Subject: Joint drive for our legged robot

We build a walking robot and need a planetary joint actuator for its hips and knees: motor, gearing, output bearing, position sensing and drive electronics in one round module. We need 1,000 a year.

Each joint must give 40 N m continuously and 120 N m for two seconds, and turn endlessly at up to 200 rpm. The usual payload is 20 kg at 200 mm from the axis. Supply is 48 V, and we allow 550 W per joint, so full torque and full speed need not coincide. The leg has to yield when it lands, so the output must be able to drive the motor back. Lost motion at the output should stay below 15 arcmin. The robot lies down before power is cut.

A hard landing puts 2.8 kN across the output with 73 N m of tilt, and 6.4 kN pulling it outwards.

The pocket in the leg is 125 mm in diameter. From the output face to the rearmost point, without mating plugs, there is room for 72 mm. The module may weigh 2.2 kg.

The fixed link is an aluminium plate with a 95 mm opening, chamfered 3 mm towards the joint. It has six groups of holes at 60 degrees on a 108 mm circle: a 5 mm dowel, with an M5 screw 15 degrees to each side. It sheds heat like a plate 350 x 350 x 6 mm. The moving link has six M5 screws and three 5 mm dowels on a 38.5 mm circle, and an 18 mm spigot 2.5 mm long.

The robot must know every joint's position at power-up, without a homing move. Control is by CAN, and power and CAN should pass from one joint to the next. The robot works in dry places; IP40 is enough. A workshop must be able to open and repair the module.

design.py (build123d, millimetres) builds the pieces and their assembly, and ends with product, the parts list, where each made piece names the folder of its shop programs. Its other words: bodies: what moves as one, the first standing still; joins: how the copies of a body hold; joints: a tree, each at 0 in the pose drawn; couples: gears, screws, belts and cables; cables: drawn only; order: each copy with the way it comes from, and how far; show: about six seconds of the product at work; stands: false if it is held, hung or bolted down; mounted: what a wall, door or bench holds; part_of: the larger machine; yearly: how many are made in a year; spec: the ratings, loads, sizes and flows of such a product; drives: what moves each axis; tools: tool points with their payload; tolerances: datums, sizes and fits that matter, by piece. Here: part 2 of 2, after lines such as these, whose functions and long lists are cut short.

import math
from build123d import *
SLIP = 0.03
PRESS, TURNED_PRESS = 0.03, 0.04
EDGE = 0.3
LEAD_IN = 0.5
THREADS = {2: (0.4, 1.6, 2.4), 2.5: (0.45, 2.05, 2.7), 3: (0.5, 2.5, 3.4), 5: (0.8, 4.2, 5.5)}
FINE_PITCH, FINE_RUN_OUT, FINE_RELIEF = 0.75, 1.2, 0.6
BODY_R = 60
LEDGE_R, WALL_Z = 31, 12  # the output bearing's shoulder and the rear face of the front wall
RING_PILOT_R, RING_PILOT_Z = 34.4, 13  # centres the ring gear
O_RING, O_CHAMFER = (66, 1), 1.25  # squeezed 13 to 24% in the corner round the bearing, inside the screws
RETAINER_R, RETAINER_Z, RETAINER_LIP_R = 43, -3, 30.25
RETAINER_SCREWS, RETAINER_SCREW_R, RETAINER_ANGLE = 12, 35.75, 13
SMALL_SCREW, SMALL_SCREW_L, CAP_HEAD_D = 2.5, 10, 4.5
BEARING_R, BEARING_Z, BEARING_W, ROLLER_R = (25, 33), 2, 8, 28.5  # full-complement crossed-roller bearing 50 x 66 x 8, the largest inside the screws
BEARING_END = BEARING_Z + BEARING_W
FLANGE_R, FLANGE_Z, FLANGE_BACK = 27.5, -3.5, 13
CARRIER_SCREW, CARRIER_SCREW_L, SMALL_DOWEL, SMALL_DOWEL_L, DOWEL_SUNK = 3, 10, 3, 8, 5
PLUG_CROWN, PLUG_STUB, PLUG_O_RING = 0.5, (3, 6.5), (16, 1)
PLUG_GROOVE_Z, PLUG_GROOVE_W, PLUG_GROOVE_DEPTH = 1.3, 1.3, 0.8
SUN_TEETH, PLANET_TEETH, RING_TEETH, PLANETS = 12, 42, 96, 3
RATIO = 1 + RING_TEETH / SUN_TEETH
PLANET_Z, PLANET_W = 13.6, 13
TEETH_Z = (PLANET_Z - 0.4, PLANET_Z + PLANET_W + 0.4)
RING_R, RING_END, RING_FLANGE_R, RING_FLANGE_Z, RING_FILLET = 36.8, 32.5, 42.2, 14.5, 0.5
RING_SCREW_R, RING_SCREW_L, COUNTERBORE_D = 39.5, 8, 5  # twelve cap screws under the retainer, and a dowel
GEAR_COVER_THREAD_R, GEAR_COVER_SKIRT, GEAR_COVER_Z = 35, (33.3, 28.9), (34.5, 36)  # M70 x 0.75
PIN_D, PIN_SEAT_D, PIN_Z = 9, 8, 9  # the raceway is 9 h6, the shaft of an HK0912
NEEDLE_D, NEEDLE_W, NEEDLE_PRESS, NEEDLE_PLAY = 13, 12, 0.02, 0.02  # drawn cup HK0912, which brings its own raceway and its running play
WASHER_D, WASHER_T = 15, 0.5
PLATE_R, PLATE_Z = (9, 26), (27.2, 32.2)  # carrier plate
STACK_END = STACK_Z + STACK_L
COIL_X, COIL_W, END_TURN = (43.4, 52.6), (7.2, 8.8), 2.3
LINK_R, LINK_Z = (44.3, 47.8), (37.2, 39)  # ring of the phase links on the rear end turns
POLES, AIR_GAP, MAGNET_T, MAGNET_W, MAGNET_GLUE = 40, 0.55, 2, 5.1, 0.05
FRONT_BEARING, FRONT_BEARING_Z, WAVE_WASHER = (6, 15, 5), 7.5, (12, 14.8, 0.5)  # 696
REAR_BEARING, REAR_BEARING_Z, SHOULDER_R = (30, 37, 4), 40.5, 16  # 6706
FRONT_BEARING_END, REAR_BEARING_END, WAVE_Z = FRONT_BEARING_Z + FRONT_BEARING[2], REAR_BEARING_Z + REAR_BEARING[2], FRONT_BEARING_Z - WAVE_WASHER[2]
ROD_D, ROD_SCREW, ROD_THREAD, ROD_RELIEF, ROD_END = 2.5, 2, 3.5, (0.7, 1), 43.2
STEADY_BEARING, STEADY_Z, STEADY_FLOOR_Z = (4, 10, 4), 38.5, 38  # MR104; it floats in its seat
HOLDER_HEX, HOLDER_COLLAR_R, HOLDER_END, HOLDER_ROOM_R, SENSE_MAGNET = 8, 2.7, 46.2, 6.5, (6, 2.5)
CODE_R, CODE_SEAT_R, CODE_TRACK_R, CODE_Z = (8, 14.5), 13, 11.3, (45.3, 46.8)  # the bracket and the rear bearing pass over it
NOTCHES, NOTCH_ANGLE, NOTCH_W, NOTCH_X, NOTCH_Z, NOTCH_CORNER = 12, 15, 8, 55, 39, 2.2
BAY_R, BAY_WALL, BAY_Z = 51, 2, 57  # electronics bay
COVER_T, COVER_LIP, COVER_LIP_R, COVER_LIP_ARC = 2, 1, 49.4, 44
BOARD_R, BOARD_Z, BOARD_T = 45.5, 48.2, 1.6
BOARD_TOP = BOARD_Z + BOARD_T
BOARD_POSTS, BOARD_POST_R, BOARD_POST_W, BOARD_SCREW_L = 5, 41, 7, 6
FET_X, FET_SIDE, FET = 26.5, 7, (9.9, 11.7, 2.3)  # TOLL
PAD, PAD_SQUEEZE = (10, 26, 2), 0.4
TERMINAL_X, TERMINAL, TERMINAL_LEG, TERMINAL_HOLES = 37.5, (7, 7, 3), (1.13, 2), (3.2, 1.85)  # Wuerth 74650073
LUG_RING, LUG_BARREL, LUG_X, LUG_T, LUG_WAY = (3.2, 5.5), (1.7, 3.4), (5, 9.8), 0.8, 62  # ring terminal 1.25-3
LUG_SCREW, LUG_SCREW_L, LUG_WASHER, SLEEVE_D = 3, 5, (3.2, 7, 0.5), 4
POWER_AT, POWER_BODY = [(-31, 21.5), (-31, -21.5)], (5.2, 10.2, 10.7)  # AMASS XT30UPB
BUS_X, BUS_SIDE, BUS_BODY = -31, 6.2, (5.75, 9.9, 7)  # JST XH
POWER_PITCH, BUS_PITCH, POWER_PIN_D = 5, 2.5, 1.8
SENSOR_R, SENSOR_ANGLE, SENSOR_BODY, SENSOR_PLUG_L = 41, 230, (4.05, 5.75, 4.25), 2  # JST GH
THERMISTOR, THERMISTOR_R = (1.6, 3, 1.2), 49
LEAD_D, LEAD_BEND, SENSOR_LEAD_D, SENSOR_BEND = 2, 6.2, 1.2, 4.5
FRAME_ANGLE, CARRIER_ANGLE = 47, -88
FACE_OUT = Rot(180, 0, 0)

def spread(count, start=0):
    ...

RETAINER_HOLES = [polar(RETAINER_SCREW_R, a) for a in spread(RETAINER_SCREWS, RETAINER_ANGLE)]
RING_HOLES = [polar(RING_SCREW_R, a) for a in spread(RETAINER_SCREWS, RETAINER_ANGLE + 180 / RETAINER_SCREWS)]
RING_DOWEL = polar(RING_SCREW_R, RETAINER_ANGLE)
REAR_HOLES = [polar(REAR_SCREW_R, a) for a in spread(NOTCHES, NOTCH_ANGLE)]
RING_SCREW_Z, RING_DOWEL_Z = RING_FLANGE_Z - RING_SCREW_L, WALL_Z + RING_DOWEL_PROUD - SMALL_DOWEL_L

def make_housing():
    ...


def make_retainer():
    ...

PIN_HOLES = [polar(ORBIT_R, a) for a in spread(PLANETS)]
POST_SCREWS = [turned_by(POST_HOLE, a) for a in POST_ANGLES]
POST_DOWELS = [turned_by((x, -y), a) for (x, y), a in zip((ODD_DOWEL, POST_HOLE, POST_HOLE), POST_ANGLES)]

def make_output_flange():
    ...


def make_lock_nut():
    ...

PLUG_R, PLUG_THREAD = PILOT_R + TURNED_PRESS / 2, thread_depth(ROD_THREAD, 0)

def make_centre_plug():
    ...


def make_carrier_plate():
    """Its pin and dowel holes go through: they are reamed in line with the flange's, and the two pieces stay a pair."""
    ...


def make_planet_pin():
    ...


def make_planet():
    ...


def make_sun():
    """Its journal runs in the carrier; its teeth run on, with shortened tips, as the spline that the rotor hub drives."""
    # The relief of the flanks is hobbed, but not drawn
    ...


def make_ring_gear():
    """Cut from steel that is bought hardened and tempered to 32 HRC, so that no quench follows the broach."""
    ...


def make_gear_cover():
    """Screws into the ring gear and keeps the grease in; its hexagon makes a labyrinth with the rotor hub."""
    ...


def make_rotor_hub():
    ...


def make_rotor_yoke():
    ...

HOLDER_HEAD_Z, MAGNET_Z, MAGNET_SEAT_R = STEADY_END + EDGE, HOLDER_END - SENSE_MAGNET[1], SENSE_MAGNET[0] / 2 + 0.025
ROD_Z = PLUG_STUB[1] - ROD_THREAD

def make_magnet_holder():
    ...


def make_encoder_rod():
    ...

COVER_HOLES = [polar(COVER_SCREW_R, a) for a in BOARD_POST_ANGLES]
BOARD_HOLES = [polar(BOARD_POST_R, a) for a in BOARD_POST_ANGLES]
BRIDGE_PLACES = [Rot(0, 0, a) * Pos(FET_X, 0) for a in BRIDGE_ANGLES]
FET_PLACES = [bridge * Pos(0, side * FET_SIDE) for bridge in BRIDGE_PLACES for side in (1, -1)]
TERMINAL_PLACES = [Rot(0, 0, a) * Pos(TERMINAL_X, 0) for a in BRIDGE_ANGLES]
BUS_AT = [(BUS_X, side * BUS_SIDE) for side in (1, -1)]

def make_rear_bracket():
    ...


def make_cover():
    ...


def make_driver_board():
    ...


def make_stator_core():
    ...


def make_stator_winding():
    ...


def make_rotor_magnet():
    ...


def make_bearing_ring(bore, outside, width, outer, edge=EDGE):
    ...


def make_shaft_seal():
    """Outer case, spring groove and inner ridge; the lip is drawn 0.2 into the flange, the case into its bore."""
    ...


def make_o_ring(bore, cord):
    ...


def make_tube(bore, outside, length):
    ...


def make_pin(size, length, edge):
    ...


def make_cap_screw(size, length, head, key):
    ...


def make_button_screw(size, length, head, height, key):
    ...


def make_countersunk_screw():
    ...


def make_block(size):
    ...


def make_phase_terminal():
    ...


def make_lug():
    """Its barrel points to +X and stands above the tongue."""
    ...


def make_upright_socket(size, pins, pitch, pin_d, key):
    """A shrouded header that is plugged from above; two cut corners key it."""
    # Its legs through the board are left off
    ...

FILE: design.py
def plug_nose(length, width, height):
    """The keyed part of a plug that enters its socket, from x = 0 towards -X."""
    with BuildPart() as nose:
        with BuildSketch(Plane.YZ) as section:
            with Locations((0, height / 2)):
                Rectangle(width - 2, height - 1.4)
            chamfer(section.vertices().group_by(Axis.Y)[-1], 0.8)
        extrude(amount=-0.7 * length)
    return nose.part


def make_side_socket(length, width, height):
    with BuildPart() as socket:
        Box(length, width, height, align=(Align.MAX, Align.CENTER, Align.MIN))
        add(plug_nose(length, width, height), mode=Mode.SUBTRACT)
    return socket.part


def make_side_plug(length, width, height, grip):
    with BuildPart() as plug:
        add(plug_nose(length, width + PRESS, height))
        with Locations((0, 0, height / 2)):
            Box(grip, width - 1.5, height - 0.4, align=(Align.MIN, Align.CENTER, Align.CENTER))
    return plug.part


# ---------------------------------------------------------------- Assembly
FRAME = Location((0, 0, BODY_R), (-90, 0, 0)) * Rot(0, 0, FRAME_ANGLE)
CARRIER = FRAME * Rot(0, 0, CARRIER_ANGLE)
ROTOR = FRAME * Rot(0, 0, RATIO * CARRIER_ANGLE + 180 / SUN_TEETH)
BOARD = FRAME * Pos(0, 0, BOARD_TOP)
PLANET_SPIN = -RING_TEETH / PLANET_TEETH
PLANET_TURN = PLANET_SPIN * CARRIER_ANGLE
LUG_PLACES = [BOARD * place * Pos(0, 0, TERMINAL[2]) * Rot(0, 0, LUG_WAY) for place in TERMINAL_PLACES]
SENSOR_PLACE = BOARD * Rot(0, 0, SENSOR_ANGLE) * Pos(SENSOR_R, 0)
THERMISTOR_Z = STACK_END + END_TURN
OUTPUT_BEARING = (2 * BEARING_R[0], 2 * BEARING_R[1], BEARING_W)

if __name__ == "__main__":
    planet, pin, washer = make_planet(), make_planet_pin(), make_tube(PIN_D, WASHER_D, WASHER_T)
    needles = make_tube(PIN_D + NEEDLE_PLAY, NEEDLE_D, NEEDLE_W)
    magnet = make_rotor_magnet()
    sunk_screw = make_countersunk_screw()
    rear_screw = make_button_screw(SMALL_SCREW, SMALL_SCREW_L, 4.7, 1.4, 1.5)
    lug_screw, carrier_screw = (make_button_screw(*size, 5.7, 1.65, 2) for size in ((LUG_SCREW, LUG_SCREW_L), (CARRIER_SCREW, CARRIER_SCREW_L)))
    board_screw, ring_screw = (make_cap_screw(SMALL_SCREW, length, CAP_HEAD_D, 2) for length in (BOARD_SCREW_L, RING_SCREW_L))
    terminal, lug, lug_washer, sleeve = make_phase_terminal(), make_lug(), make_tube(*LUG_WASHER), make_tube(LUG_BARREL[1], SLEEVE_D, LUG_X[1] - LUG_X[0] - LEAD_IN)
    dowel = make_pin(SMALL_DOWEL, SMALL_DOWEL_L, EDGE)
    mosfet, pad = make_block(FET), make_block(PAD)
    power_socket, bus_socket = make_upright_socket(POWER_BODY, 2, POWER_PITCH, 2, 1.5), make_upright_socket(BUS_BODY, 3, BUS_PITCH, 0.64, 0.6)
    assembly = Compound(children=[
        FRAME * make_housing(),  # Housing-1
        FRAME * make_retainer(),  # Retainer-1
        FRAME * Pos(0, 0, RETAINER_Z) * make_shaft_seal(),  # Shaft seal-1
        FRAME * Pos(0, 0, BEARING_Z + 0.4 * O_RING[1]) * make_o_ring(*O_RING),  # Retainer O-ring-1
        *[FRAME * Pos(x, y, RETAINER_Z) * FACE_OUT * sunk_screw for x, y in RETAINER_HOLES],  # Retainer screw
        FRAME * Pos(0, 0, BEARING_Z) * make_bearing_ring(*OUTPUT_BEARING, True, LEAD_IN / 2),  # Output bearing outer ring-1
        CARRIER * Pos(0, 0, BEARING_Z) * make_bearing_ring(*OUTPUT_BEARING, False, LEAD_IN),  # Output bearing inner ring-1
        CARRIER * make_output_flange(),  # Output flange-1
        CARRIER * make_lock_nut(),  # Lock nut-1
        CARRIER * make_centre_plug(),  # Centre plug-1
        CARRIER * Pos(0, 0, PLUG_GROOVE_Z + PLUG_GROOVE_W / 2) * make_o_ring(*PLUG_O_RING),  # Plug O-ring-1
        FRAME * make_ring_gear(),  # Ring gear-1
        FRAME * Pos(*RING_DOWEL, RING_DOWEL_Z) * dowel,  # Ring dowel-1
        *[FRAME * Pos(x, y, RING_SCREW_Z) * FACE_OUT * ring_screw for x, y in RING_HOLES],  # Ring screw
        FRAME * make_gear_cover(),  # Gear cover-1
        *[CARRIER * Pos(x, y, PIN_Z) * pin for x, y in PIN_HOLES],  # Planet pin
        *[CARRIER * Pos(x, y, z) * washer for z in (FLANGE_BACK, PLATE_Z[0] - WASHER_T) for x, y in PIN_HOLES],  # Thrust washer
        *[CARRIER * Pos(x, y, PLANET_Z + (PLANET_W - NEEDLE_W) / 2) * needles for x, y in PIN_HOLES],  # Needle bearing
        *[CARRIER * Pos(x, y, PLANET_Z) * Rot(0, 0, PLANET_TURN) * planet for x, y in PIN_HOLES],  # Planet
        CARRIER * make_carrier_plate(),  # Carrier plate-1
        *[CARRIER * Pos(x, y, PLATE_Z[0] - DOWEL_SUNK) * dowel for x, y in POST_DOWELS],  # Carrier dowel
        *[CARRIER * Pos(x, y, PLATE_Z[1]) * carrier_screw for x, y in POST_SCREWS],  # Carrier screw
        ROTOR * make_sun(),  # Sun-1
        ROTOR * make_rotor_hub(),  # Rotor hub-1
        ROTOR * make_rotor_yoke(),  # Rotor yoke-1
        *[ROTOR * Rot(0, 0, a) * magnet for a in spread(POLES)],  # Rotor magnet
        CARRIER * Pos(0, 0, WAVE_Z) * make_tube(*WAVE_WASHER),  # Wave washer-1
        ROTOR * Pos(0, 0, FRONT_BEARING_Z) * make_bearing_ring(*FRONT_BEARING, False),  # Front bearing inner ring-1
        CARRIER * Pos(0, 0, FRONT_BEARING_Z) * make_bearing_ring(*FRONT_BEARING, True),  # Front bearing outer ring-1
        ROTOR * Pos(0, 0, REAR_BEARING_Z) * make_bearing_ring(*REAR_BEARING, False),  # Rear bearing inner ring-1
        FRAME * Pos(0, 0, REAR_BEARING_Z) * make_bearing_ring(*REAR_BEARING, True),  # Rear bearing outer ring-1
        FRAME * make_stator_core(),  # Stator core-1
        FRAME * make_stator_winding(),  # Stator winding-1
        FRAME * Rot(0, 0, SENSOR_ANGLE) * Pos(THERMISTOR_R, 0, THERMISTOR_Z) * make_block(THERMISTOR),  # Thermistor-1
        ROTOR * Pos(0, 0, CODE_Z[0]) * make_tube(2 * CODE_R[0], 2 * CODE_R[1], CODE_Z[1] - CODE_Z[0]),  # Code ring-1
        CARRIER * make_encoder_rod(),  # Encoder rod-1
        CARRIER * make_magnet_holder(),  # Magnet holder-1
        CARRIER * Pos(0, 0, MAGNET_Z) * make_pin(*SENSE_MAGNET, 0.15),  # Encoder magnet-1
        CARRIER * Pos(0, 0, STEADY_Z) * make_bearing_ring(*STEADY_BEARING, False, 0.15),  # Steady bearing inner ring-1
        ROTOR * Pos(0, 0, STEADY_Z) * make_bearing_ring(*STEADY_BEARING, True),  # Steady bearing outer ring-1
        FRAME * make_rear_bracket(),  # Rear bracket-1
        *[FRAME * Pos(x, y, NOTCH_Z) * rear_screw for x, y in REAR_HOLES],  # Bracket screw
        FRAME * Pos(0, 0, BOARD_Z) * make_driver_board(),  # Driver board-1
        *[BOARD * Pos(x, y) * board_screw for x, y in BOARD_HOLES],  # Board screw
        *[BOARD * place * mosfet for place in FET_PLACES],  # MOSFET
        *[BOARD * place * Pos(0, 0, FET[2] - PAD_SQUEEZE) * pad for place in BRIDGE_PLACES],  # Thermal pad
        *[BOARD * Pos(x, y) * power_socket for x, y in POWER_AT],  # Power socket
        *[BOARD * Pos(x, y) * bus_socket for x, y in BUS_AT],  # CAN socket
        *[BOARD * place * terminal for place in TERMINAL_PLACES],  # Phase terminal
        *[place * lug for place in LUG_PLACES],  # Phase lug
        *[place * Pos(LUG_X[0] + LEAD_IN, 0, LUG_BARREL[1] / 2) * Rot(0, 90, 0) * sleeve for place in LUG_PLACES],  # Lug sleeve
        *[place * Pos(0, 0, LUG_T) * lug_washer for place in LUG_PLACES],  # Lug washer
        *[place * Pos(0, 0, LUG_T + LUG_WASHER[2]) * lug_screw for place in LUG_PLACES],  # Lug screw
        SENSOR_PLACE * make_side_socket(*SENSOR_BODY),  # Thermistor socket-1
        SENSOR_PLACE * make_side_plug(*SENSOR_BODY, SENSOR_PLUG_L),  # Thermistor plug-1
        FRAME * make_cover(),  # Cover-1
        *[FRAME * Pos(x, y, BAY_Z + COVER_T) * sunk_screw for x, y in COVER_HOLES],  # Cover screw
    ])


# ---------------------------------------------------------------- Product
def world(x, y, z, frame=FRAME):
    return [round(v, 3) for v in (frame * Pos(x, y, z)).position]


def heading(x, y, z, frame=FRAME):
    return [round(a - b, 3) for a, b in zip(world(x, y, z, frame), world(0, 0, 0, frame))]


def copies(name, count, first=1):
    return [f"{name}-{k}" for k in range(first, first + count)]


def made(folder, material, finish, **more):
    return {"folder": folder, "material": material, "finish": finish, **more}


def bought(name, material, finish, grams, **more):
    return {"bought": name, "material": material, "finish": finish, "grams": grams, **more}


def thread(male, size, pitch, z0, z1):
    return [{"male": male, "d": size, "pitch": pitch, "from": [0, 0, z0], "to": [0, 0, z1]}]


def lead(place, riser, foot, top, end, bend):
    """In the XZ plane of a lug or plug: up from the winding at x = riser, through one bend, and in to x = end."""
    slant = bend * (1 - math.sqrt(0.5))
    way = [((riser, foot), (0, 1)), ((riser, top - bend), (0, 1)), ((riser - slant, top - slant), (-1, 1)), ((riser - bend, top), (-1, 0))]
    way += [((end, top), (-1, 0))] * (riser - bend - end > 0.1)
    return [["frame", world(x, 0, z, place), heading(dx, 0, dz, place)] for (x, z), (dx, dz) in way]


FRONT, REAR = [0, -1, 0], [0, 1, 0]
ANODISED, NICKEL = "#c9ccd2 anodised aluminium", "#c2bcb0 nickel"
STATOR = "wound stator 110 x 84 x 20 of a frameless inner-rotor motor, 36 slots, class H, 48 V, 4.7 N m rated, 14 N m peak, 1900 rpm"
CROSSED_ROLLER = "crossed roller bearing CRBS 508 V 50 x 66 x 8, full complement, C 6.9 kN, C0 9.8 kN"
THIN_SECTION = "thin-section ball bearing 6706ZZ C3 30 x 37 x 4"
MINIATURE = "miniature ball bearing MR104ZZ 4 x 10 x 4"
RING_TERMINAL = "insulated ring terminal 1.25-3, tinned, crimped on its lead"
SUNK_THREAD = thread(True, SMALL_SCREW, THREADS[SMALL_SCREW][0], -1.5, -SMALL_SCREW_L)
NUT_THREAD = (2 * BEARING_R[0], FINE_PITCH, BEARING_END, FLANGE_BACK)
GEAR_COVER_THREAD = (2 * GEAR_COVER_THREAD_R, FINE_PITCH)
TERMINAL_THREAD = thread(False, LUG_SCREW, THREADS[LUG_SCREW][0], 0, TERMINAL[2])
SOLDERED = copies("MOSFET", 6) + copies("Power socket", 2) + copies("CAN socket", 2) + copies("Phase terminal", 3) + ["Thermistor socket-1"]
PLANET_BODIES = [f"planet {k + 1}" for k in range(PLANETS)]

product = {
    "name": "Planetary robot joint actuator 120, 9:1",
    "yearly": 1000,
    "part_of": "legged robot",
    "stands": False,
    "mounted": ["Housing-1"],
    "pieces": {
        "Housing": made("housing", "aluminium 6061-T6", ANODISED),
        "Retainer": made("retainer", "aluminium 7075-T6", ANODISED),
        "Rear bracket": made("rear_bracket", "aluminium 6061-T6", ANODISED),
        "Cover": made("cover", "aluminium 6061-T6", ANODISED),
        "Output flange": made("output_flange", "alloy steel 42CrMo4", NICKEL, threads=thread(True, *NUT_THREAD)),
        "Centre plug": made("centre_plug", "free-cutting steel 11SMnPb30", NICKEL, threads=thread(False, ROD_SCREW, THREADS[ROD_SCREW][0], PLUG_STUB[1] - PLUG_THREAD, PLUG_STUB[1])),
        "Lock nut": made("lock_nut", "alloy steel 42CrMo4", "blackened steel", threads=thread(False, *NUT_THREAD)),
        "Ring gear": made("ring_gear", "alloy steel 42CrMo4", "steel", threads=thread(False, *GEAR_COVER_THREAD, TEETH_Z[1] + FINE_RUN_OUT, RING_END)),
        "Gear cover": made("gear_cover", "aluminium 6061-T6", "aluminium", threads=thread(True, *GEAR_COVER_THREAD, GEAR_COVER_SKIRT[1] + LEAD_IN, RING_END - FINE_RUN_OUT)),
        "Planet": made("planet", "case-hardening steel 16MnCr5", "steel"),
        "Sun": made("sun", "case-hardening steel 16MnCr5", "steel"),
        "Planet pin": made("planet_pin", "bearing steel 100Cr6", "steel"),
        "Carrier plate": made("carrier_plate", "aluminium 7075-T6", "aluminium"),
        "Rotor hub": made("rotor_hub", "aluminium 7075-T6", "aluminium"),
        "Rotor yoke": made("rotor_yoke", "mild steel S235", "zinc steel"),
        "Encoder rod": made("encoder_rod", "stainless steel 303", "stainless steel", threads=thread(True, ROD_SCREW, THREADS[ROD_SCREW][0], ROD_Z, PLUG_STUB[1] - ROD_RELIEF[1])),
        "Magnet holder": made("magnet_holder", "brass C360", "brass"),
        "Driver board": made("driver_board", "FR4", "green plastic"),
        "Stator core": bought(STATOR, "electrical steel M270-35A", "#55595e steel", 300),
        "Stator winding": bought(STATOR, "copper", "copper", 149),
        "Rotor magnet": bought("arc magnet N45SH 20 x 5.1 x 2, nickel plated", "NdFeB", "nickel", 1.53),
        "Thermistor": bought("NTC thermistor 10 k with leads", "epoxy", "black plastic", 0.01),
        "Output bearing outer ring": bought(CROSSED_ROLLER, "bearing steel 100Cr6", "steel", 46),
        "Output bearing inner ring": bought(CROSSED_ROLLER, "bearing steel 100Cr6", "steel", 38),
        "Front bearing inner ring": {"bought": "BEARING 696"},
        "Front bearing outer ring": {"bought": "BEARING 696"},
        "Rear bearing inner ring": bought(THIN_SECTION, "bearing steel 100Cr6", "steel", 3),
        "Rear bearing outer ring": bought(THIN_SECTION, "bearing steel 100Cr6", "steel", 5),
        "Steady bearing inner ring": bought(MINIATURE, "stainless steel 420", "steel", 0.4),
        "Steady bearing outer ring": bought(MINIATURE, "stainless steel 420", "steel", 1),
        "Needle bearing": bought("drawn cup needle roller bearing HK0912 9 x 13 x 12", "bearing steel 100Cr6", "steel", 4.6),
        "Thrust washer": bought("hardened shim washer DIN 988 9 x 15 x 0.5", "spring steel", "steel", 0.4),
        "Wave washer": bought("wave washer 12 x 14.8, free height 1.3, 30 N at 0.5", "spring steel", "blackened steel", 0.1),  # drawn flat
        "Shaft seal": bought("FKM shaft seal 55 x 65 x 3.5", "rubber FKM", "#54302a rubber", 5),  # narrower than stock: moulded to order by a seal maker
        "Retainer O-ring": {"bought": "ORING 66x1", "material": "rubber NBR"},
        "Plug O-ring": {"bought": "ORING 16x1", "material": "rubber NBR"},
        "Code ring": bought("two-track nonius encoder magnet ring 29 x 16 x 1.5 on a steel back", "ferrite", "#3a3230 plastic", 4),
        "Encoder magnet": {"bought": "MAGNET 6x2.5"},  # magnetised across its diameter
        "Retainer screw": bought("countersunk socket screw DIN 7991 M2.5x10 A2", "stainless steel 304", "#a2a3a6 stainless steel", 0.4, threads=SUNK_THREAD),
        "Cover screw": bought("countersunk socket screw DIN 7991 M2.5x10 A2", "stainless steel 304", "#a2a3a6 stainless steel", 0.4, threads=SUNK_THREAD),
        "Bracket screw": {"bought": "ISO7380 M2.5x10", "finish": "stainless steel"},
        "Board screw": {"bought": "ISO4762 M2.5x6"},
        "Ring screw": {"bought": "ISO4762 M2.5x8"},  # 12.9, 1.2 N m
        "Ring dowel": {"bought": "ISO2338 3x8"},
        "Carrier screw": {"bought": "ISO7380 M3x10"},
        "Carrier dowel": {"bought": "ISO2338 3x8"},
        "MOSFET": bought("MOSFET IPT015N10N5 100 V 300 A, 1.5 milliohm", "epoxy", "black plastic", 0.8),
        "Thermal pad": bought("soft silicone thermal gap pad 26 x 10 x 2, 6 W/mK", "silicone", "#7f9fc4 rubber", 1.5),
        "Power socket": bought("power connector AMASS XT30UPB-M, 15 A, 30 A peak", "PA6", "#e6b422 plastic", 1),
        "CAN socket": bought("connector JST B3B-XH-A, 3 pins", "PA6", "white plastic", 0.4),
        "Phase terminal": bought("screw terminal Wuerth REDCUBE 74650073, M3, 50 A continuous", "brass", "tin", 1.2, threads=TERMINAL_THREAD),
        "Phase lug": bought(RING_TERMINAL, "copper", "tin", 0.5),
        "Lug sleeve": bought(RING_TERMINAL, "PA6", "red plastic", 0.02),
        "Lug washer": {"bought": "DIN137 M3"},
        "Lug screw": {"bought": "ISO7380 M3x5"},
        "Thermistor socket": bought("connector JST SM02B-GHS-TB, 2 pins", "PA6", "white plastic", 0.1),
        "Thermistor plug": bought("plug JST GHR-02V-S, 2 pins", "PA6", "white plastic", 0.1),
    },
    # Both rings of the front bearing, and the outer rings of the rear and steady bearings, are slip fits that turn with their seats
    "bodies": {
        "frame": ["Housing-1"],
        "output": ["Output flange-1", "Output bearing inner ring-1", "Lock nut-1", "Centre plug-1", "Plug O-ring-1", "Carrier plate-1", "Front bearing outer ring-1", "Wave washer-1",
                   "Encoder rod-1", "Magnet holder-1", "Encoder magnet-1", "Steady bearing inner ring-1", *copies("Planet pin", PLANETS), *copies("Thrust washer", 2 * PLANETS),
                   *copies("Carrier dowel", PLANETS), *copies("Carrier screw", PLANETS)],
        "rotor": ["Rotor hub-1", "Sun-1", "Rotor yoke-1", "Code ring-1", "Steady bearing outer ring-1", "Front bearing inner ring-1", "Rear bearing inner ring-1", *copies("Rotor magnet", POLES)],
        **{body: [f"Planet-{k}", f"Needle bearing-{k}"] for k, body in enumerate(PLANET_BODIES, 1)},
    },
    "joins": [
        ["Shaft seal-1", "Retainer-1", "press"],
        ["Output bearing inner ring-1", "Output flange-1", "press"],
        ["Centre plug-1", "Output flange-1", "press"],
        *[[pin_copy, "Output flange-1", "press"] for pin_copy in copies("Planet pin", PLANETS)],
        *[[dowel_copy, "Output flange-1", "press"] for dowel_copy in copies("Carrier dowel", PLANETS)],  # m6 in H7: tapped into the posts with retaining compound
        *[[f"Needle bearing-{k}", f"Planet-{k}", "press"] for k in range(1, PLANETS + 1)],
        ["Ring dowel-1", "Housing-1", "press"],  # m6 in H7: tapped in, and shut in by the ring gear
        ["Rear bearing inner ring-1", "Rotor hub-1", "glue"],  # retaining compound for 150 C, against the hub's shoulder
        ["Sun-1", "Rotor hub-1", "glue"],  # the spline carries the torque; retaining compound fills its play
        ["Rotor yoke-1", "Rotor hub-1", "glue"],
        *[[magnet_copy, "Rotor yoke-1", "glue"] for magnet_copy in copies("Rotor magnet", POLES)],
        ["Stator core-1", "Housing-1", "glue"],
        ["Thermistor-1", "Stator winding-1", "glue"],
        ["Code ring-1", "Rotor hub-1", "glue"],
        ["Steady bearing inner ring-1", "Magnet holder-1", "glue"],
        ["Magnet holder-1", "Encoder rod-1", "glue"],
        ["Encoder magnet-1", "Magnet holder-1", "glue"],
        *[[part, "Driver board-1", "solder"] for part in SOLDERED],
        ["Thermistor plug-1", "Thermistor socket-1", "press"],  # it is held by its own latch, which is not drawn
        *[[pad_copy, "Cover-1", "glue"] for pad_copy in copies("Thermal pad", 3)],  # they cling by their own tack
    ],
    # The plate is screwed on the flange's posts, and the pin and dowel holes are reamed through both in one clamping
    "tolerances": {"together": [["Output flange", "Carrier plate"]],
                   "Housing": {"features": [{"at": [RING_PILOT_R - SLIP / 2, 0, (WALL_Z + RING_PILOT_Z) / 2], "size": "h7", "position": 0.02}]}},  # the ring gear's pilot
    "joints": [
        {"name": "output", "type": "hinge", "on": "frame", "moves": "output", "at": world(0, 0, BEARING_Z + BEARING_W / 2), "axis": REAR},
        {"name": "rotor", "type": "hinge", "on": "frame", "moves": "rotor", "at": world(0, 0, REAR_BEARING_Z + REAR_BEARING[2] / 2), "axis": REAR},
        *[{"name": body, "type": "hinge", "on": "output", "moves": body, "at": world(x, y, PLANET_Z + PLANET_W / 2, CARRIER), "axis": REAR} for body, (x, y) in zip(PLANET_BODIES, PIN_HOLES)],
    ],
    "couples": [
        *[{"follows": body, "drive": "output", "ratio": PLANET_SPIN, "between": [f"Planet-{k}", "Ring gear-1"]} for k, body in enumerate(PLANET_BODIES, 1)],
        {"follows": "rotor", "drive": "output", "ratio": RATIO, "between": ["Sun-1", "Planet-1"]},
    ],
    # The 40 magnets on the yoke are the motor's moving part; it drives across a 0.55 air gap, and has no shaft of its own.
    # The rated torque holds with the mounting face bolted to an aluminium link that sheds heat as a plate 350 x 350 x 6 does; the thermistors derate it otherwise
    "drives": [{"joint": "output", "by": ["Stator core-1", "Rotor yoke-1"], "rated": 40, "peak": 120, "speed": 1200, "brake": False}],
    "tools": [{"on": "Output flange-1", "at": world(0, 0, FLANGE_Z), "payload_kg": 20}],
    # Rails:  48 V, 15 A   from the robot's battery through its stop contactor to either power socket, a 20 A fuse, the ceramic link and the three half bridges;
    #                      the controller limits it to 11.5 A, at peak torque too. Two 5 kW surge diodes hold it under 82 V, and what lies on it bears 90 V or more.
    #                      The link is 63 ceramics of 10 uF, 158 uF at 48 V: 0.7 A rms each and 4 V of ripple at peak torque and 40 kHz
    #         12 V, 0.2 A  from an LM5164 on the board, for the gate drivers and the two rails below
    #         3.3 V, 0.2 A from an LMR16006 on the board, for controller, encoders, current amplifiers and CAN
    #         5 V, 70 mA   from an L78L05 on the board, for the rotor encoder
    # Motor:  three half bridges, three screw terminals, three AWG 16 PTFE leads; with warm magnets 19 A rms rated, 72 A rms (102 A crest) for 2 s, whose heat the 11.5 A of supply probably cannot cover.
    #         No keyed plug that fits the bay bears this, so the leads end in sleeved lugs, each of which reaches its own terminal only
    # Winding thermistor: twin lead, thermistor socket, an analogue input of the controller. A thermistor on the board lies beside each half bridge
    # Rotor and output encoders: chips on the board's underside, on SPI, no cable. No brake, no fan
    # Stop:   the robot's contactor cuts the 48 V; when CAN falls silent, the controller turns the low sides on, and the winding brakes the leg.
    #         At 58 V a comparator trips the timer's break input, which turns the low sides on: the winding then takes the braking energy
    # The controller's firmware is not part of this design
    "cables": [
        *[{"d": LEAD_D, "finish": colour, "through": lead(place, LUG_X[1] + LEAD_BEND, LINK_Z[1] - BOARD_TOP - TERMINAL[2], LUG_BARREL[1] / 2, LUG_X[1], LEAD_BEND)}
          for place, colour in zip(LUG_PLACES, ("red rubber", "yellow rubber", "blue rubber"))],
        {"d": SENSOR_LEAD_D, "finish": "white rubber",
         "through": lead(SENSOR_PLACE, THERMISTOR_R - SENSOR_R, THERMISTOR_Z + THERMISTOR[2] - BOARD_TOP, SENSOR_BODY[2] / 2, SENSOR_PLUG_L, SENSOR_BEND)},
    ],
    # The lock nut, the gear cover, the encoder rod and all screws but those of the lugs go in with medium threadlocker; gears, needles and the seal's lip get 6 g of grease.
    # Each carrier plate goes on the flange that it was reamed with.
    # The rotor goes in before the stator, so nothing pulls it aside; the stator is piloted by its seat before it meets the magnets
    "order": [
        {"put": ["Housing-1"]},
        {"put": ["Ring dowel-1"], "from": REAR, "travel": 32},
        {"put": ["Ring gear-1"], "from": REAR, "travel": 28},
        {"put": copies("Ring screw", RETAINER_SCREWS), "from": FRONT, "travel": 18},
        {"group": "carrier", "steps": [
            {"put": ["Output flange-1"]},
            {"put": ["Output bearing inner ring-1", "Output bearing outer ring-1"], "from": REAR, "travel": 30},
            {"put": ["Lock nut-1"], "from": REAR, "travel": 22},
            {"put": copies("Planet pin", PLANETS) + copies("Carrier dowel", PLANETS), "from": REAR, "travel": 25},
            {"put": ["Wave washer-1"], "from": REAR, "travel": 28},
            {"put": ["Front bearing inner ring-1", "Front bearing outer ring-1"], "from": REAR, "travel": 28},
            {"group": "plug", "steps": [{"put": ["Centre plug-1"]}, {"put": ["Plug O-ring-1"], "from": FRONT, "travel": 5}]},
            {"put": ["@plug"], "from": FRONT, "travel": 14}]},
        {"put": ["@carrier"], "from": FRONT, "travel": 40},
        {"put": ["Retainer O-ring-1"], "from": FRONT, "travel": 10},
        {"group": "retainer", "steps": [{"put": ["Retainer-1"]}, {"put": ["Shaft seal-1"], "from": FRONT, "travel": 6}]},
        {"put": ["@retainer"], "from": FRONT, "travel": 10},
        {"put": copies("Retainer screw", RETAINER_SCREWS), "from": FRONT, "travel": 14},
        {"put": copies("Thrust washer", PLANETS), "from": REAR, "travel": 26},
        *[step for k, body in enumerate(PLANET_BODIES, 1) for step in (
            {"group": body, "steps": [{"put": [f"Planet-{k}"]}, {"put": [f"Needle bearing-{k}"], "from": REAR, "travel": 15}]},
            {"put": [f"@{body}"], "from": REAR, "travel": 26})],
        {"put": copies("Thrust washer", PLANETS, PLANETS + 1), "from": REAR, "travel": 12},
        {"put": ["Carrier plate-1"], "from": REAR, "travel": 12},
        {"put": copies("Carrier screw", PLANETS), "from": REAR, "travel": 16},
        {"put": ["Gear cover-1"], "from": REAR, "travel": 10},
        {"group": "rotor", "steps": [
            {"put": ["Rotor hub-1"]},
            {"put": ["Rear bearing inner ring-1", "Rear bearing outer ring-1"], "from": REAR, "travel": 10},
            {"put": ["Code ring-1"], "from": REAR, "travel": 5},
            {"put": ["Sun-1"], "from": FRONT, "travel": 14},
            {"put": ["Rotor yoke-1"], "from": FRONT, "travel": 32},
            {"put": copies("Rotor magnet", POLES), "from": FRONT, "travel": 30}]},
        {"put": ["@rotor"], "from": REAR, "travel": 35},
        {"group": "stator", "steps": [{"put": ["Stator core-1", "Stator winding-1"]}, {"put": ["Thermistor-1"], "from": REAR, "travel": 5}]},
        {"put": ["@stator"], "from": REAR, "travel": 40},
        {"put": ["Rear bracket-1"], "from": REAR, "travel": 18},
        {"put": copies("Bracket screw", NOTCHES), "from": REAR, "travel": 30},
        {"group": "holder", "steps": [
            {"put": ["Magnet holder-1"]},
            {"put": ["Encoder rod-1"], "from": FRONT, "travel": 8},
            {"put": ["Steady bearing inner ring-1", "Steady bearing outer ring-1"], "from": FRONT, "travel": 42},
            {"put": ["Encoder magnet-1"], "from": REAR, "travel": 6}]},
        {"put": ["@holder"], "from": REAR, "travel": 56},
        {"group": "board", "steps": [{"put": ["Driver board-1"]}, {"put": SOLDERED, "from": REAR, "travel": 8}]},
        {"put": ["@board"], "from": REAR, "travel": 16},
        {"put": copies("Board screw", BOARD_POSTS), "from": REAR, "travel": 14},
        {"put": ["Thermistor plug-1"], "path": [heading(4, 0, 0, SENSOR_PLACE), heading(0, 0, 10)]},
        *[{"put": list(pair), "from": REAR, "travel": 10} for pair in zip(copies("Phase lug", 3), copies("Lug sleeve", 3))],
        *[{"put": copies(name, 3), "from": REAR, "travel": 10} for name in ("Lug washer", "Lug screw")],
        {"group": "cover", "steps": [{"put": ["Cover-1"]}, {"put": copies("Thermal pad", 3), "from": FRONT, "travel": 5}]},
        {"put": ["@cover"], "from": REAR, "travel": 14},
        {"put": copies("Cover screw", BOARD_POSTS), "from": REAR, "travel": 14},
    ],
    "show": [
        {"move": {"output": 90}, "seconds": 1.2},
        {"move": {"output": -60}, "seconds": 1.6},
        {"move": {"output": 360}, "seconds": 3.2},
    ],
    "spec": {
        "size": [2 * BODY_R, None, 2 * BODY_R],
        "grams": 1900,
        "volts": 48, "watts": 550, "ip": 40,
        "mates": [["Housing-1", "PCD 108"], ["Output flange-1", "PCD 38.5"]],
        "loads": [
            {"on": "Output flange-1", "newtons": 2800, "way": [0, 0, -1], "at": world(0, 0, BEARING_Z + BEARING_W / 2 - 26)},  # with 73 N m of tilt
            {"on": "Output flange-1", "newtons": 6400, "way": FRONT, "at": world(0, 0, FLANGE_Z)},
            {"joint": "output", "newton_metres": 120}],
    },
}
